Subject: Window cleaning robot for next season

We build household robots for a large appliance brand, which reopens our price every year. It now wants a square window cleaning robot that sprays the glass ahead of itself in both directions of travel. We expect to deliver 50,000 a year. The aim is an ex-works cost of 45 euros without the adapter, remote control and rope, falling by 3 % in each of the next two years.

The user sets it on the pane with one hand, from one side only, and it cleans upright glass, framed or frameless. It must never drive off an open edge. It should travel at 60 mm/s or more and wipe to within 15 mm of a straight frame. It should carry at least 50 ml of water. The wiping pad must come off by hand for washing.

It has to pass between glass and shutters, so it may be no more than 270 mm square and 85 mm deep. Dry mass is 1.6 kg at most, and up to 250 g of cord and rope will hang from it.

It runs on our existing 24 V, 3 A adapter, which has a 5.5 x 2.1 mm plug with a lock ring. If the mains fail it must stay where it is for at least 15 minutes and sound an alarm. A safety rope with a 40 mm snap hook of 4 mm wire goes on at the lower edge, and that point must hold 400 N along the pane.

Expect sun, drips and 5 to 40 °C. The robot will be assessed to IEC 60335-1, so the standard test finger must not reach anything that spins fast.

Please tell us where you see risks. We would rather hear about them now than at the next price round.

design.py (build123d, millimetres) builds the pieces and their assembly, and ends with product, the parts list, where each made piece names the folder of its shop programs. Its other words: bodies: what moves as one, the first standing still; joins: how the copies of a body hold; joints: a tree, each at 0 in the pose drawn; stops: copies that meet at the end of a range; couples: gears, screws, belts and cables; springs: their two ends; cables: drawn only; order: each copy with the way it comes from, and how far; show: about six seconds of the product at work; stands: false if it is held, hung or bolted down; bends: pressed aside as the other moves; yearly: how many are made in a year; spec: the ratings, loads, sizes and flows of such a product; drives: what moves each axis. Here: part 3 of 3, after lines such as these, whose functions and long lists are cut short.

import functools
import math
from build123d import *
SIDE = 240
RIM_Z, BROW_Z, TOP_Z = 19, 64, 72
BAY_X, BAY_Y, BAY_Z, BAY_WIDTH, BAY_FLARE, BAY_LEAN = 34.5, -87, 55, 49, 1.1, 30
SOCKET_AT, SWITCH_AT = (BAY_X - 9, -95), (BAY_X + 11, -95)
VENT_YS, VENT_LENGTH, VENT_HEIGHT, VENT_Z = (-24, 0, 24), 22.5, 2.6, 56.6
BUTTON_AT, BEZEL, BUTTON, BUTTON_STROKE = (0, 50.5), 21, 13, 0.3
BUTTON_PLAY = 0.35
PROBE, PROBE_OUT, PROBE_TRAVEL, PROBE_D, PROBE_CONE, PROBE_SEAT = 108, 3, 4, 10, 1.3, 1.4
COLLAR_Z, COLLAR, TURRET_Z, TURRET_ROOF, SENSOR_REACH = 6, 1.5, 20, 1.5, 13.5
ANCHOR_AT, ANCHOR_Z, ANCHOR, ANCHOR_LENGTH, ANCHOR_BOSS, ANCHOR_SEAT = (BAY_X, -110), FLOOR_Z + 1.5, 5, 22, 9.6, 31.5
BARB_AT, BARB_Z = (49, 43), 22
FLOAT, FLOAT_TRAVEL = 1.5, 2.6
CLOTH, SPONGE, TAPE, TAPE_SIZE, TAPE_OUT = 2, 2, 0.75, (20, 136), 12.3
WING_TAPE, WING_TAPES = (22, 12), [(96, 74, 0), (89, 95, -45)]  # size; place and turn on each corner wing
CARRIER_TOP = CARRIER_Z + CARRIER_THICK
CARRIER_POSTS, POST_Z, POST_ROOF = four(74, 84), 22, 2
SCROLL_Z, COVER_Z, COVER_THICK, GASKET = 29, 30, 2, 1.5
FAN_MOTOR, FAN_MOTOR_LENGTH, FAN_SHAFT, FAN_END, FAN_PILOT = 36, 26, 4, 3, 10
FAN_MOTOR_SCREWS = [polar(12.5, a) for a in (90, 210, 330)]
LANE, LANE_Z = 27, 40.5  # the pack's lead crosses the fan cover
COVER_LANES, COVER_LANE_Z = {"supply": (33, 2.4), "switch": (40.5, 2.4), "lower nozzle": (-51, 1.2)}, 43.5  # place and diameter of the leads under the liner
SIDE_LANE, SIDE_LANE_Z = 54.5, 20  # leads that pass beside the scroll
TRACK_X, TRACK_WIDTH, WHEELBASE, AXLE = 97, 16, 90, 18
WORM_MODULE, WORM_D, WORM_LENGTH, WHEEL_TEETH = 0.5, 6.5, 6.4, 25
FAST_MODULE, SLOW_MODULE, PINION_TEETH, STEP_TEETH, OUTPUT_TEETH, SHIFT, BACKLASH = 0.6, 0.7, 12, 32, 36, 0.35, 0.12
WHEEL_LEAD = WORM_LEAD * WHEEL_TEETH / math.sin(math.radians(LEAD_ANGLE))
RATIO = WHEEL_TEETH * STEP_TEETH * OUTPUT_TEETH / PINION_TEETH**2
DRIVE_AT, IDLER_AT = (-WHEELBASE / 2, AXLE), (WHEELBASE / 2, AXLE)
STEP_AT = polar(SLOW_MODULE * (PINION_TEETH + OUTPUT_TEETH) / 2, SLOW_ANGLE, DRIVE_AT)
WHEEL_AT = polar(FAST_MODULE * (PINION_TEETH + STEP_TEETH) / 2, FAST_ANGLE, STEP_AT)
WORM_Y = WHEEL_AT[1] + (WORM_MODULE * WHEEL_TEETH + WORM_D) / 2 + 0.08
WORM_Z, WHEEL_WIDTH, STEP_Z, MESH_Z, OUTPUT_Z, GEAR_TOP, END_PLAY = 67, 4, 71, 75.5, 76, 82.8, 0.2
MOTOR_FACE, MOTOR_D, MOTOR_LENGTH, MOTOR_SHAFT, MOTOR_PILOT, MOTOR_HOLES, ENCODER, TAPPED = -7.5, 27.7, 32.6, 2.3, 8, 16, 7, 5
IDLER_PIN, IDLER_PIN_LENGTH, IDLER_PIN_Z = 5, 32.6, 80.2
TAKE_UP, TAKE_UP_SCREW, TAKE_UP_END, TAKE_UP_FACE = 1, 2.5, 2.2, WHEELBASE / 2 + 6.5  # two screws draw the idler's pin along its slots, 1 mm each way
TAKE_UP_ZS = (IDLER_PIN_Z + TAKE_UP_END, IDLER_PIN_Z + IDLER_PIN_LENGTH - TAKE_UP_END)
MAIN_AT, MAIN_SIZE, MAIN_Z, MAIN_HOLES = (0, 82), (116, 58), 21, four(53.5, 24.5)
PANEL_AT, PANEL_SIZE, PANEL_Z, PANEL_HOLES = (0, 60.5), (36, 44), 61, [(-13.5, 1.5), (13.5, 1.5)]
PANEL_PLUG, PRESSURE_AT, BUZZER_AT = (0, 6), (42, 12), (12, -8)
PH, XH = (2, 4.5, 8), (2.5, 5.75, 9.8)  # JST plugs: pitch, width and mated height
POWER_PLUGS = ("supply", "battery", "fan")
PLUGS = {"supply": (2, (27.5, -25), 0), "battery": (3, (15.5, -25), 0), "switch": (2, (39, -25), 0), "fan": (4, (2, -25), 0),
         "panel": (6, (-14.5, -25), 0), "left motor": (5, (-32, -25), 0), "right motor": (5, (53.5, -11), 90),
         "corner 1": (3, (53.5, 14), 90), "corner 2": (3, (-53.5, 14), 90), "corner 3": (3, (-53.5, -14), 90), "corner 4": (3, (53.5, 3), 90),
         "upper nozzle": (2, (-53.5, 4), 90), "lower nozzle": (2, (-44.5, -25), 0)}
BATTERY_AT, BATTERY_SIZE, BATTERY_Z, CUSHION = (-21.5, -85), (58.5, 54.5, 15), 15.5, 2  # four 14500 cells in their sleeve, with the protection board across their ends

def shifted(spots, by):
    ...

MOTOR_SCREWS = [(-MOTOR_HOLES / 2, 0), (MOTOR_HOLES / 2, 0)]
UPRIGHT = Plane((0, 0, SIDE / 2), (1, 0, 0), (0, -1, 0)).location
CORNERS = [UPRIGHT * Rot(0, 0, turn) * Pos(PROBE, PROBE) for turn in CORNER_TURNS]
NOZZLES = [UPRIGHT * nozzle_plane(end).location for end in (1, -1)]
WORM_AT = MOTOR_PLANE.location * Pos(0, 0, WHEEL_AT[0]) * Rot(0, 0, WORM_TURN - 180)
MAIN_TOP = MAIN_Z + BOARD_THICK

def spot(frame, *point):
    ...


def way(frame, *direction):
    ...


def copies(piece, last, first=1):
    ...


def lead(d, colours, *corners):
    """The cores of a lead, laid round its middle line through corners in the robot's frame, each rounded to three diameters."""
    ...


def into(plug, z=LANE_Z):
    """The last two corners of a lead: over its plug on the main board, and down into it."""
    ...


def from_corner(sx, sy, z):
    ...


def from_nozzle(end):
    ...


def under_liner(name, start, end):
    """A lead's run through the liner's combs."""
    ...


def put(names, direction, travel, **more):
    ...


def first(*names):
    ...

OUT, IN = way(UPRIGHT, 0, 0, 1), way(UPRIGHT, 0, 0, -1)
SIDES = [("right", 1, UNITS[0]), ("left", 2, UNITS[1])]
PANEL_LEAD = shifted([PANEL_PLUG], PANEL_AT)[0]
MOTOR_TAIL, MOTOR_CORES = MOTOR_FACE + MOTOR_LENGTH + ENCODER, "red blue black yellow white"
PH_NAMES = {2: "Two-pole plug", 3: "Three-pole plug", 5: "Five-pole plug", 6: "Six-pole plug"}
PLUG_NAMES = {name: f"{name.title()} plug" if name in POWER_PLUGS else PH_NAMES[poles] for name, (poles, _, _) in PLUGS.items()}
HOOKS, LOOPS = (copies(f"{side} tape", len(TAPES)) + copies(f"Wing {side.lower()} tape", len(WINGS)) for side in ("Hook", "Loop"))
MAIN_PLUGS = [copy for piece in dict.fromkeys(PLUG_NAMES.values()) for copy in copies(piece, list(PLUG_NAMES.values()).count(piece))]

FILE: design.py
def track_unit_steps(side, k, unit):
    out, back, ahead = way(unit, 0, 0, 1), way(unit, -1, 0, 0), way(unit, 1, 0, 0)
    return [
        {"group": f"{side} motor", "steps": [first(f"Track motor-{k}", f"Track motor rotor-{k}"), put(f"Worm-{k}", back, 15),
                                             put(f"Worm screw, thread lock-{k}", way(unit * WORM_AT, 0, 1, 0), 4)]},
        {"group": f"{side} side plate", "steps": [first(f"Side plate-{k}"), put(f"Bush-{2 * k}", way(unit, 0, 0, -1), 6)]},
        {"group": f"{side} track", "steps": [first(f"Track belt-{k}"), put(f"Track-{k}", out, 18)]},
        {"group": f"{side} track unit", "steps": [
            first(f"Gear case-{k}"), put([f"Bush-{2 * k - 1}", *copies("Gear pin", 2 * k, 2 * k - 1)], out, 28),
            put(f"@{side} motor", ahead, 20), put(copies("Motor screw, locking patch", 2 * k, 2 * k - 1), back, 8),
            put(f"Worm wheel-{k}", out, 22, lead=WHEEL_LEAD, at=spot(unit, *WHEEL_AT, WORM_Z)),
            put(f"Step gear-{k}", out, 18), put(f"Output gear-{k}", out, 20), put(f"Drive shaft-{k}", out, 25),  # the gears are greased here
            put(f"Track frame-{k}", out, 42), put([*copies("Gear case screw", 3 * k, 3 * k - 2), f"Idler pin-{k}"], out, 30),
            put(f"Take-up screw, locking patch-{2 * k - 1}", ahead, 11),
            put([f"Drive pulley-{2 * k - 1}", f"Idler pulley-{2 * k - 1}"], out, 28), put(f"@{side} track", out, 26),  # the idler stands at the slack end of its slot
            put([f"Drive pulley-{2 * k}", f"Idler pulley-{2 * k}"], out, 18),
            put(f"@{side} side plate", out, 8), put(copies("Side plate screw", 2 * k, 2 * k - 1), out, 12),
            put(f"Take-up screw, locking patch-{2 * k}", ahead, 11)]}]  # both are drawn up until 1.5 N presses the free run in by 2 mm: 17 N of tension


def tank_steps(name, k, nozzle):
    out = way(nozzle, 0, 0, 1)
    return {"group": name.lower(), "steps": [
        first(f"{name}-1"), put(f"Nozzle cup-{k}", out, 5), put(f"{name} felt-1", OUT, 22),
        {"put": [f"Wick-{k}"], "path": [way(nozzle, 0, 0, -4.2), way(UPRIGHT, 0, 0, 20)]}, put(f"{name} lid-1", OUT, 5), put(f"Nozzle seal-{2 * k - 1}", out, 8),
        put(f"Atomiser disc-{k}", out, 8), put(f"Nozzle seal-{2 * k}", out, 8), put(f"Nozzle cap-{k}", out, 6),
        put(copies("Nozzle screw", 2 * k, 2 * k - 1), out, 9), put(f"Nozzle boot-{k}", out, 6), put([f"Neck seal-{k}", f"Window seal-{k}"], OUT, 16)]}


def made(material, finish, **more):
    return {"material": material, "finish": finish, **more}


def bought(name, finish, material, grams, **more):
    return {"bought": name, "finish": finish, "material": material, "grams": grams, **more}


def tapped(spots, d, pitch):
    return [{"male": False, "d": d, "pitch": pitch, "from": [x, y, 0], "to": [x, y, -TAPPED]} for x, y in spots]


def male(d, pitch, length):
    return [{"male": True, "d": d, "pitch": pitch, "from": [0, 0, 0], "to": [0, 0, -length]}]


WHITE, GREY, BLACK, SMOKED, NATURAL = "#f3f3f3 plastic", "#63676a plastic", "#141517 plastic", "#1f2022 plastic", "#ece9df plastic"
MADE = {
    "Chassis": made("PC-ABS", BLACK), "Shell": made("ABS", WHITE), "Liner": made("ABS", GREY),  # the ABS outside is UV-stabilised
    "Bezel": made("ABS", "#77797b plastic"), "Button": made("ABS", "#2c2d2f plastic"), "Light guide": made("PC", "#4a4b4d plastic"),
    "Fill plug": made("silicone", "black rubber"), "Upper tank": made("ABS", SMOKED), "Lower tank": made("ABS", SMOKED),
    "Upper tank lid": made("ABS", SMOKED), "Lower tank lid": made("ABS", SMOKED), "Nozzle cap": made("ABS", WHITE),
    "Nozzle cup": made("ABS", SMOKED), "Upper tank felt": made("felt", "white felt"), "Lower tank felt": made("felt", "white felt"),
    "Nozzle boot": made("silicone", "#f3f3f3 rubber"), "Window seal": made("foam", "#303030 foam"),
    "Corner housing": made("ABS", GREY), "Probe": made("acetal (POM)", BLACK), "Probe spring": made("stainless steel 304", "stainless steel"),
    "Pad carrier": made("ABS", WHITE), "Carrier seal": made("silicone", "#77797b rubber"), "Carrier spring": made("stainless steel 304", "stainless steel"),
    "Pad sponge": made("foam", "#55585a foam"), "Pad cloth": made("fabric", "#9a9c9a fabric"),
    "Fan cover": made("PBT-GF30", BLACK), "Fan gasket": made("foam", "#303030 foam"), "Impeller hub": made("brass C360", "brass"),
    "Impeller": made("PC", NATURAL), "Impeller shroud": made("PC", NATURAL),
    "Gear case": made("PA6-GF30", BLACK), "Track frame": made("PA6-GF30", BLACK), "Side plate": made("PA6-GF30", BLACK),
    "Worm": made("brass C360", "brass"), "Worm wheel": made("acetal (POM)", NATURAL), "Step gear": made("PA6", NATURAL),
    "Output gear": made("acetal (POM)", NATURAL), "Drive shaft": made("stainless steel 303", "stainless steel"),
    "Drive pulley": made("acetal (POM)", NATURAL), "Idler pulley": made("acetal (POM)", NATURAL),
    "Track": made("rubber EPDM", "#3a3d42 rubber"),
    "Idler pin": made("stainless steel 303", "stainless steel", threads=[
        {"male": False, "d": TAKE_UP_SCREW, "pitch": 0.45, "from": [IDLER_PIN / 2, 0, z - IDLER_PIN_Z], "to": [-IDLER_PIN / 2, 0, z - IDLER_PIN_Z]} for z in TAKE_UP_ZS]),
    "Main board": made("FR4", "green"), "Button board": made("FR4", "green"),  # both are lacquered against damp
    "Battery cushion": made("foam", "#303030 foam"), "Battery strap": made("ABS", BLACK),
    "Anchor plate": made("stainless steel 304", "stainless steel"),
}
TRACK_MOTOR = "brushed DC motor 365, 24 V 5 W, 8700 rpm, 6 mN m, with Hall encoder and suppression capacitors"
FAN_DRIVE = "brushless motor 3626, 12 to 24 V 30 W, 17000 rpm, 12 mN m, with driver, speed signal, through shaft and two ball bearings"
START_SWITCH, POWER_SWITCH = "tact switch 6 x 6 x 5, 3.5 N", "latching push switch M6, 30 V 0.1 A"
HOOK_AND_LOOP, WING_HOOK_AND_LOOP = (f"thin micro hook-and-loop tape {min(size)} x {max(size)}, {2 * TAPE} thick when mated, hook side self-adhesive" for size in (TAPE_SIZE, WING_TAPE))
BOUGHT = {
    "Track motor": bought(TRACK_MOTOR, "zinc steel", "steel", 72, threads=tapped(MOTOR_SCREWS, 2.5, 0.45)),
    "Track motor rotor": bought(TRACK_MOTOR, "steel", "steel", 1.6),
    "Fan motor": bought(FAN_DRIVE, "zinc steel", "steel", 104, threads=tapped([(x, -y) for x, y in FAN_MOTOR_SCREWS], 3, 0.5)),
    "Fan motor rotor": bought(FAN_DRIVE, "steel", "steel", 3.5),
    "Track belt": bought("timing belt T5-280, 16 wide, rubber with aramid cord", "black rubber", "rubber CR", 8),
    "Worm screw, thread lock": {"bought": "ISO4026 M2x2.5"},
    "Battery": bought("lithium-ion battery pack 4S 14500, 14.8 V 0.65 Ah, 5 C cells, with protection board and thermistor", "#1f5fd0 plastic", "lithium cells", 85),
    "Start switch": bought(START_SWITCH, BLACK, "plastic", 0.2), "Start switch plunger": bought(START_SWITCH, BLACK, "plastic", 0.05),
    "Power socket": bought("DC panel socket 5.5 x 2.1, 30 V 5 A, with a threaded collar for the plug's lock ring", "nickel", "brass", 4, threads=male(8, 1, 8)),
    "Socket nut": {"bought": "ISO4035 M8x1"},
    "Power switch": bought(POWER_SWITCH, "nickel", "brass", 2, threads=male(6, 0.75, 7)),
    "Power switch button": bought(POWER_SWITCH, BLACK, "plastic", 0.1), "Switch nut": {"bought": "ISO4035 M6x0.75"},
    "Edge switch": bought("slotted optical switch 3.3 V, 4.4 mm gap, with lead", BLACK, "plastic", 1),
    "Pressure sensor": bought("gauge pressure sensor XGZP6859D, 0 to -10 kPa, 3.3 V", BLACK, "plastic", 0.5),
    "Buzzer": bought("magnetic buzzer 12 x 9.5, 3 V 30 mA, with oscillator, 85 dB at 100 mm", BLACK, "plastic", 2),
    "Atomiser disc": bought("piezo mesh atomiser disc 16 mm, 160 kHz, 1.5 W", "stainless steel", "stainless steel 316", 0.7),
    "Wick": bought("cotton wick 8 x 22", "white felt", "felt", 0.3),
    "Nozzle seal": {"bought": "ORING 12x1.5", "material": "silicone"}, "Neck seal": {"bought": "ORING 13x1.5", "material": "silicone"},
    "Hook tape": bought(HOOK_AND_LOOP, "black fabric", "fabric", 1.1), "Loop tape": bought(HOOK_AND_LOOP, "grey fabric", "fabric", 0.8),  # the two peel apart, to wash the pad
    "Wing hook tape": bought(WING_HOOK_AND_LOOP, "black fabric", "fabric", 0.1), "Wing loop tape": bought(WING_HOOK_AND_LOOP, "grey fabric", "fabric", 0.1),
    "Bush": bought("oiled sintered bronze bush 4 x 7 x 4", "bronze", "sintered bronze", 0.7),
    "Gear pin": {"bought": "ISO2338 2.5x20"}, "Rope anchor": {"bought": "ISO2338 5x22"},
    "Motor screw, locking patch": {"bought": "ISO4762 M2.5x5"}, "Take-up screw, locking patch": {"bought": "ISO4762 M2.5x10"},

    "Fan motor screw, locking patch": bought("flanged button head screw ISO 7380-2 M3 x 6", "zinc steel", "steel", 0.6, threads=male(3, 0.5, 6)),
    "Carrier screw": bought("flange-head thread-forming screw 2.2 x 6.5, head 8", "zinc steel", "steel", 0.6, threads=male(2.2, -0.99, 6.5)),
    **{piece: bought(f"JST PH header and keyed plug, {poles} poles, 2 A", NATURAL, "PA6", 0.15 * poles) for poles, piece in PH_NAMES.items()},
    **{PLUG_NAMES[name]: bought(f"JST XH header and keyed plug, {PLUGS[name][0]} poles, 3 A", NATURAL, "PA6", 0.25 * PLUGS[name][0]) for name in POWER_PLUGS},
    **{f"{use} screw": {"bought": "TAPPING 2.9x9.5"} for use in ("Shell", "Liner", "Fan", "Strap", "Track unit", "Side plate", "Anchor")},
    **{f"{use} screw": {"bought": "TAPPING 2.2x6.5"} for use in ("Gear case", "Corner", "Edge switch", "Board", "Tank", "Nozzle")},
}

product = {
    "name": "Window cleaning robot",
    "yearly": 50000,
    "pieces": {**{name: {"folder": name.lower().replace(" ", "_"), **piece} for name, piece in MADE.items()}, **BOUGHT},
    "bodies": {
        "chassis": ["Chassis-1"],
        **{f"{side} {body}": [f"{piece}-{k}" for piece in pieces] + (copies(halves, 2 * k, 2 * k - 1) if halves else []) for side, k, _ in SIDES for body, pieces, halves in (
            ("drive", ("Drive shaft", "Output gear"), "Drive pulley"), ("step gear", ("Step gear",), None), ("worm wheel", ("Worm wheel",), None),
            ("rotor", ("Track motor rotor", "Worm", "Worm screw, thread lock"), None), ("idler", (), "Idler pulley"))},
        "fan": ["Fan motor rotor-1", "Impeller hub-1", "Impeller-1", "Impeller shroud-1"],
        **{f"probe {k}": [f"Probe-{k}"] for k in range(1, 5)},
        "pad": ["Pad carrier-1", "Carrier seal-1", *copies("Carrier screw", 4), *HOOKS, *LOOPS, "Pad sponge-1", "Pad cloth-1"],
        "button": ["Button-1", "Start switch plunger-1"],  # the cap only lies on the plunger, and leaves it within its play
    },
    "joins": [
        *[[f"Bush-{n}", f"{'Gear case' if n % 2 else 'Side plate'}-{(n + 1) // 2}", "press"] for n in range(1, 5)],  # and kept in by the shaft's shoulders
        ["Impeller shroud-1", "Impeller-1", "weld"], ["Impeller-1", "Impeller hub-1", "overmould"], ["Impeller hub-1", "Fan motor rotor-1", "press"],
        *[[f"Track-{k}", f"Track belt-{k}", "overmould"] for k in (1, 2)],
        *[join for k, name in enumerate(("Upper tank", "Lower tank"), 1) for join in (
            [f"Nozzle cup-{k}", f"{name}-1", "weld"], [f"Wick-{k}", f"Nozzle cup-{k}", "press"], [f"{name} felt-1", f"{name}-1", "press"],
            [f"Window seal-{k}", f"{name} lid-1", "glue"], [f"Nozzle boot-{k}", f"Nozzle cap-{k}", "press"])],
        ["Upper tank lid-1", "Upper tank-1", "weld"], ["Lower tank lid-1", "Lower tank-1", "weld"],
        *[[plug, "Shell-1", "snap"] for plug in copies("Fill plug", 2)],
        ["Carrier seal-1", "Pad carrier-1", "press"],
        ["Battery cushion-1", "Chassis-1", "glue"], ["Fan gasket-1", "Chassis-1", "glue"],
        *[[tape, "Pad carrier-1", "glue"] for tape in HOOKS],
        *[[layer, "Pad sponge-1", "sew"] for layer in ["Pad cloth-1", *LOOPS]],
        *[[part, "Main board-1", "solder"] for part in ["Pressure sensor-1", "Buzzer-1", *MAIN_PLUGS]],
        *[[part, "Button board-1", "solder"] for part in ("Start switch-1", "Six-pole plug-2")],
    ],
    "joints": [
        *[{"name": f"{side} {name}", "type": "hinge", "on": "chassis", "moves": f"{side} {body}", "at": spot(unit, *at, z), "axis": way(unit, *axis)}
          for side, _, unit in SIDES for name, body, at, z, axis in (
              ("track", "drive", DRIVE_AT, TRACK_X, (0, 0, 1)), ("step gear", "step gear", STEP_AT, MESH_Z, (0, 0, 1)),
              ("worm wheel", "worm wheel", WHEEL_AT, WORM_Z, (0, 0, 1)), ("rotor", "rotor", (MOTOR_FACE, WORM_Y), WORM_Z, (1, 0, 0)),
              ("idler", "idler", IDLER_AT, TRACK_X, (0, 0, 1)))],
        {"name": "fan", "type": "hinge", "on": "chassis", "moves": "fan", "at": spot(UPRIGHT, 0, 0, COVER_Z), "axis": OUT},
        *[{"name": f"probe {k}", "type": "slide", "on": "chassis", "moves": f"probe {k}", "at": spot(corner, 0, 0, COLLAR_Z), "axis": OUT, "range": [0, PROBE_TRAVEL]}
          for k, corner in enumerate(CORNERS, 1)],
        {"name": "pad", "type": "slide", "on": "chassis", "moves": "pad", "at": spot(UPRIGHT, 0, 0, CARRIER_TOP), "axis": OUT, "range": [0, FLOAT_TRAVEL]},
        {"name": "button", "type": "slide", "on": "chassis", "moves": "button", "at": spot(UPRIGHT, *BUTTON_AT, TOP_Z), "axis": IN, "range": [-BUTTON_PLAY, BUTTON_STROKE]},
    ],
    "stops": [
        *[{"joint": f"probe {k}", "at": at, "between": [f"Probe-{k}", other]} for k in range(1, 5) for at, other in ((0, f"Corner housing-{k}"), (PROBE_TRAVEL, "Chassis-1"))],
        {"joint": "pad", "at": 0, "between": ["Carrier screw-1", "Chassis-1"]}, {"joint": "pad", "at": FLOAT_TRAVEL, "between": ["Pad carrier-1", "Chassis-1"]},
        {"joint": "button", "at": -BUTTON_PLAY, "between": ["Button-1", "Bezel-1"]}, {"joint": "button", "at": BUTTON_STROKE, "between": ["Start switch plunger-1", "Start switch-1"]},
    ],
    "couples": [couple for side, k, _ in SIDES for couple in (
        {"follows": f"{side} step gear", "drive": f"{side} track", "ratio": -OUTPUT_TEETH / PINION_TEETH, "between": [f"Step gear-{k}", f"Output gear-{k}"]},
        {"follows": f"{side} worm wheel", "drive": f"{side} step gear", "ratio": -STEP_TEETH / PINION_TEETH, "between": [f"Worm wheel-{k}", f"Step gear-{k}"]},
        {"follows": f"{side} rotor", "drive": f"{side} worm wheel", "ratio": WHEEL_TEETH, "between": [f"Worm-{k}", f"Worm wheel-{k}"]},
        *[{"follows": f"{side} idler", "drive": f"{side} track", "between": [f"Idler pulley-{half}", f"Drive pulley-{half}"], "belt": f"Track belt-{k}"} for half in (2 * k - 1, 2 * k)])],
    "bends": [["Carrier seal-1", "Chassis-1"]],
    "springs": [
        *[{"copy": f"Probe spring-{k}", "from": ["chassis", spot(corner, 0, 0, TURRET_Z - TURRET_ROOF)], "to": [f"probe {k}", spot(corner, 0, 0, PROBE_SEAT)]}
          for k, corner in enumerate(CORNERS, 1)],
        *[{"copy": f"Carrier spring-{k}", "from": ["chassis", spot(UPRIGHT, *at, POST_Z - POST_ROOF)], "to": ["pad", spot(UPRIGHT, *at, CARRIER_TOP)]}
          for k, at in enumerate(CARRIER_POSTS, 1)],
    ],
    "drives": [
        *[{"joint": f"{side} track", "by": [f"Track motor-{k}", f"Track motor rotor-{k}"], "rated": 0.3, "peak": 0.8, "speed": 8700 * 6 / RATIO} for side, k, _ in SIDES],
        {"joint": "fan", "by": ["Fan motor-1", "Fan motor rotor-1"], "rated": 0.012, "peak": 0.02, "speed": 17000 * 6},
    ],
    # Rails: 24 V, 3 A from the outside adapter by the socket (supply lead), through fuse and diode; it alone feeds sprays and charger.
    #   The tracks take it through a diode of their own; when it fails, a second diode feeds them from the backed rail.
    #   Backed rail, 1.5 A, for fan and converter: 23 V from the adapter, or 21.7 V from the pack by a step-up converter, which the adapter's rail holds off.
    #   A MOSFET switches it; the power switch (switch lead) carries only the gate's current.
    #   Pack, 14.8 V, 2.4 A at most (battery lead, with thermistor and its own fuse). On it the fan holds 2.4 kPa with 22 W, and the track motors are held with up to 2.6 W, for about 20 minutes.
    #   Its charger gives 0.33 A up to 16.8 V, and works with the power switch off too. It pauses while both tracks are at their limit.
    #   3.3 V, 0.18 A from the converter: controller, radio, inertial and pressure sensors, encoders, edge switches, lamps, buzzer. 12 V, 10 mA: the sprays' gate drivers.
    # Track motors: a DRV8870 bridge each, 0.25 A running, limited to 0.7 A, and to 0.06 A when held on the pack; their five-pole leads also carry the encoders.
    # Fan motor: its own driver; supply, ground, PWM and speed signal by the four-pole lead. Atomiser discs: a gate driver, MOSFET, coil and blocking capacitor each, by two-pole leads.
    # Edge switches: controller inputs, by three-pole leads. Start switch and lamps: six-pole lead. Pressure sensor: silicone tube from the chamber.
    # There are no brakes and no stop button: the worms hold, and a loss of mains stops the tracks and sounds the buzzer, while the pack keeps the fan running and the track motors in place.
    # The cover's five leads are fast to it alone, and end in loops over the main board: they are plugged in while the cover stands on its upper edge.
    "cables": [
        *lead(2.4, "red black", (*SOCKET_AT, BAY_Z - 13), (*SOCKET_AT, 28), (COVER_LANES["supply"][0], -53, 28), *under_liner("supply", -39, 54),
              (33, 75, 54), (80, 75, 54), (80, 58, 54), *into("supply", 54)),
        *lead(2.4, "white black", (*SWITCH_AT, BAY_Z - 13), (*SWITCH_AT, 28), (COVER_LANES["switch"][0], -53, 28), *under_liner("switch", -39, 36),
              (44, 54, COVER_LANE_Z), (44, 78, 50), (78, 78, 50), (78, 60, 50), *into("switch", 50)),
        *lead(2.4, "red white black", (BATTERY_AT[0] + BATTERY_SIZE[0] / 2, -68, 23), (LANE, -68, 23), (LANE, -52, 25), (LANE, -39, LANE_Z),
             (LANE, 22, LANE_Z), (15.5, 45, LANE_Z), *into("battery")),
        *lead(2.4, "yellow blue black red", (2, FAN_MOTOR / 2 - 1.6, 55.5), (2, 28, 55.5), (2, 36, LANE_Z), *into("fan")),
        *lead(2.4, "red white yellow blue green black", (*PANEL_LEAD, PANEL_Z - PH[2]), (*PANEL_LEAD, 45.4),
              (-72, PANEL_LEAD[1], 45.4), (-72, 81.4, 44), (-30, 81.4, 41), *into("panel")),
        *lead(2.4, MOTOR_CORES, (-WORM_Z, -MOTOR_TAIL, WORM_Y), (-WORM_Z, -42, WORM_Y), (-46, -42, LANE_Z), (-46, 20, LANE_Z), (-32, 45, LANE_Z), *into("left motor")),
        *lead(2.4, MOTOR_CORES, (WORM_Z, MOTOR_TAIL, WORM_Y), (WORM_Z, 46, WORM_Y), (53.5, 59, LANE_Z), *into("right motor")),
        *lead(1.6, "red white black", *from_corner(1, 1, 36.5), *into("corner 1", 36.5)),
        *lead(1.6, "red white black", *from_corner(-1, 1, 36.5), *into("corner 2", 36.5)),
        *lead(1.6, "red white black", *from_corner(-1, -1, 31), (-62, -66, 26), (-SIDE_LANE, -50, SIDE_LANE_Z), (-SIDE_LANE, 30, SIDE_LANE_Z), (-SIDE_LANE, 48, 36.5), *into("corner 3", 36.5)),
        *lead(1.6, "red white black", *from_corner(1, -1, 31), (62, -66, 26), (SIDE_LANE, -50, SIDE_LANE_Z), (SIDE_LANE, 28, SIDE_LANE_Z),
              (62, 46, 22), (64, 66, 26), (66, 80, 36.5), *into("corner 4", 36.5)),
        *lead(1.2, "red black", *from_nozzle(1), (-52, 105, 38), (-82, 107, 46), (-82, 88, 54), (-64, 88, 54), (-64, 100, 44), *into("upper nozzle", 41)),
        *lead(1.2, "red black", *from_nozzle(-1), (-64, -107, 52), (-64, -92, 40), (-64, -62, 40), *under_liner("lower nozzle", -46, 54), (-51, 77, 51), (-80, 77, 51), (-80, 59, 51), *into("lower nozzle", 51)),
        *lead(3.4, "white", (*BARB_AT, BARB_Z), (*BARB_AT, 42.7), (*shifted([PRESSURE_AT], MAIN_AT)[0], 42.7), (*shifted([PRESSURE_AT], MAIN_AT)[0], MAIN_TOP + 9.5)),
    ],
    "order": [
        *[step for side in SIDES for step in track_unit_steps(*side)],
        {"group": "impeller", "steps": [first("Impeller hub-1"), put("Impeller-1", IN, 8), put("Impeller shroud-1", IN, 5)]},
        {"group": "fan unit", "steps": [first("Fan cover-1"), put(["Fan motor-1", "Fan motor rotor-1"], OUT, 32), put(copies("Fan motor screw, locking patch", 3), IN, 8),
                                        put("@impeller", IN, 12)]},  # pressed on with the shaft's tail on an anvil, so that the bearings carry none of it
        {"group": "carrier", "steps": [first("Pad carrier-1"), put("Carrier seal-1", OUT, 5), put(copies("Carrier spring", 4), OUT, 20)]},
        {"group": "main board", "steps": [first("Main board-1"), put(["Pressure sensor-1", "Buzzer-1", *MAIN_PLUGS], OUT, 5)]},  # only the headers; the leads plug in later
        {"group": "button board", "steps": [first("Button board-1"), put(["Start switch-1", "Start switch plunger-1"], OUT, 5), put("Six-pole plug-2", IN, 5)]},
        tank_steps("Upper tank", 1, NOZZLES[0]), tank_steps("Lower tank", 2, NOZZLES[1]),
        {"group": "cover", "steps": [
            first("Shell-1"), put(["Bezel-1", "Light guide-1"], IN, 55), put("Button-1", IN, 55),
            put("@button board", IN, 50), put(copies("Board screw", 6, 5), IN, 9), put("Liner-1", IN, 55), put(copies("Liner screw", 4), IN, 12),
            put("@upper tank", IN, 52), put("@lower tank", IN, 54), put(copies("Tank screw", 4), IN, 9),
            put("Power socket-1", OUT, 30), put(["Power switch-1", "Power switch button-1"], OUT, 30), put(["Socket nut-1", "Switch nut-1"], IN, 14)]},
        {"group": "pad", "steps": [first("Pad cloth-1"), put("Pad sponge-1", OUT, 5), *[put(list(pair), OUT, 5) for pair in zip(LOOPS, HOOKS)]]},  # the pad sticks its hook tape onto the carrier
        first("Chassis-1"), put("Fan gasket-1", OUT, 22), put("@fan unit", OUT, 40), put(copies("Fan screw", 4), OUT, 12),
        put("@right track unit", OUT, 50), put("@left track unit", OUT, 50), put([*copies("Track unit screw", 8), "Rope anchor-1"], OUT, 12),
        put("Anchor plate-1", OUT, 12), put(copies("Anchor screw", 2), OUT, 12),
        put(copies("Probe spring", 4), IN, 14), put(copies("Probe", 4), IN, 22), put(copies("Corner housing", 4), IN, 24), put(copies("Corner screw", 8), IN, 9),
        put(copies("Edge switch", 4), OUT, 8), put(copies("Edge switch screw", 4), OUT, 9),
        put("@carrier", IN, 26), put(copies("Carrier screw", 4), OUT, 9),
        put("@main board", OUT, 30), put(copies("Board screw", 4), OUT, 9),
        put("Battery cushion-1", OUT, 20), put("Battery-1", OUT, 20), put("Battery strap-1", OUT, 10), put(copies("Strap screw", 2), OUT, 12),
        put("@cover", OUT, 45), put(copies("Shell screw", 6), IN, 56), put(copies("Fill plug", 2), OUT, 10), put("@pad", IN, 10),
    ],
    "show": [
        {"move": {"button": BUTTON_STROKE}, "seconds": 0.3},
        {"light": True, "move": {"button": 0, "fan": 720, "pad": FLOAT, **{f"probe {k}": PROBE_OUT for k in range(1, 5)}}, "seconds": 0.7},
        {"move": {"fan": 3600, "right track": -520, "left track": 520}, "seconds": 2, "steady": True},
        {"move": {"fan": 5760, "right track": -910, "left track": 130}, "seconds": 1.5, "steady": True},
        {"move": {"fan": 6840, "right track": -1100, "left track": 320, "probe 1": 0, "probe 2": 0}, "seconds": 0.75, "steady": True},
        {"move": {"fan": 7920, "right track": -910, "left track": 130, "probe 1": PROBE_OUT, "probe 2": PROBE_OUT}, "seconds": 0.75, "steady": True},
    ],
    "stands": False,  # it hangs on the pane by suction
    "spec": {"size": [SIDE, TOP_Z + PROBE_OUT, SIDE], "grams": 1440, "volts": 24, "watts": 72,
             "loads": [{"on": "Rope anchor-1", "newtons": 400, "way": way(UPRIGHT, 0, -1, 0), "at": spot(UPRIGHT, *ANCHOR_AT, (RIM_Z + ANCHOR_SEAT) / 2)}],  # a fall into the rope
             "hot": dict.fromkeys([*copies("Atomiser disc", 2), *copies("Wick", 2)], 40),  # the mist is ultrasonic and cold
             "flows": [{"of": "air", "bar": 0.03, "in": spot(UPRIGHT, 0, 5, 0), "out": spot(UPRIGHT, 112.5, 0, VENT_Z), "bore": 2}]},
}
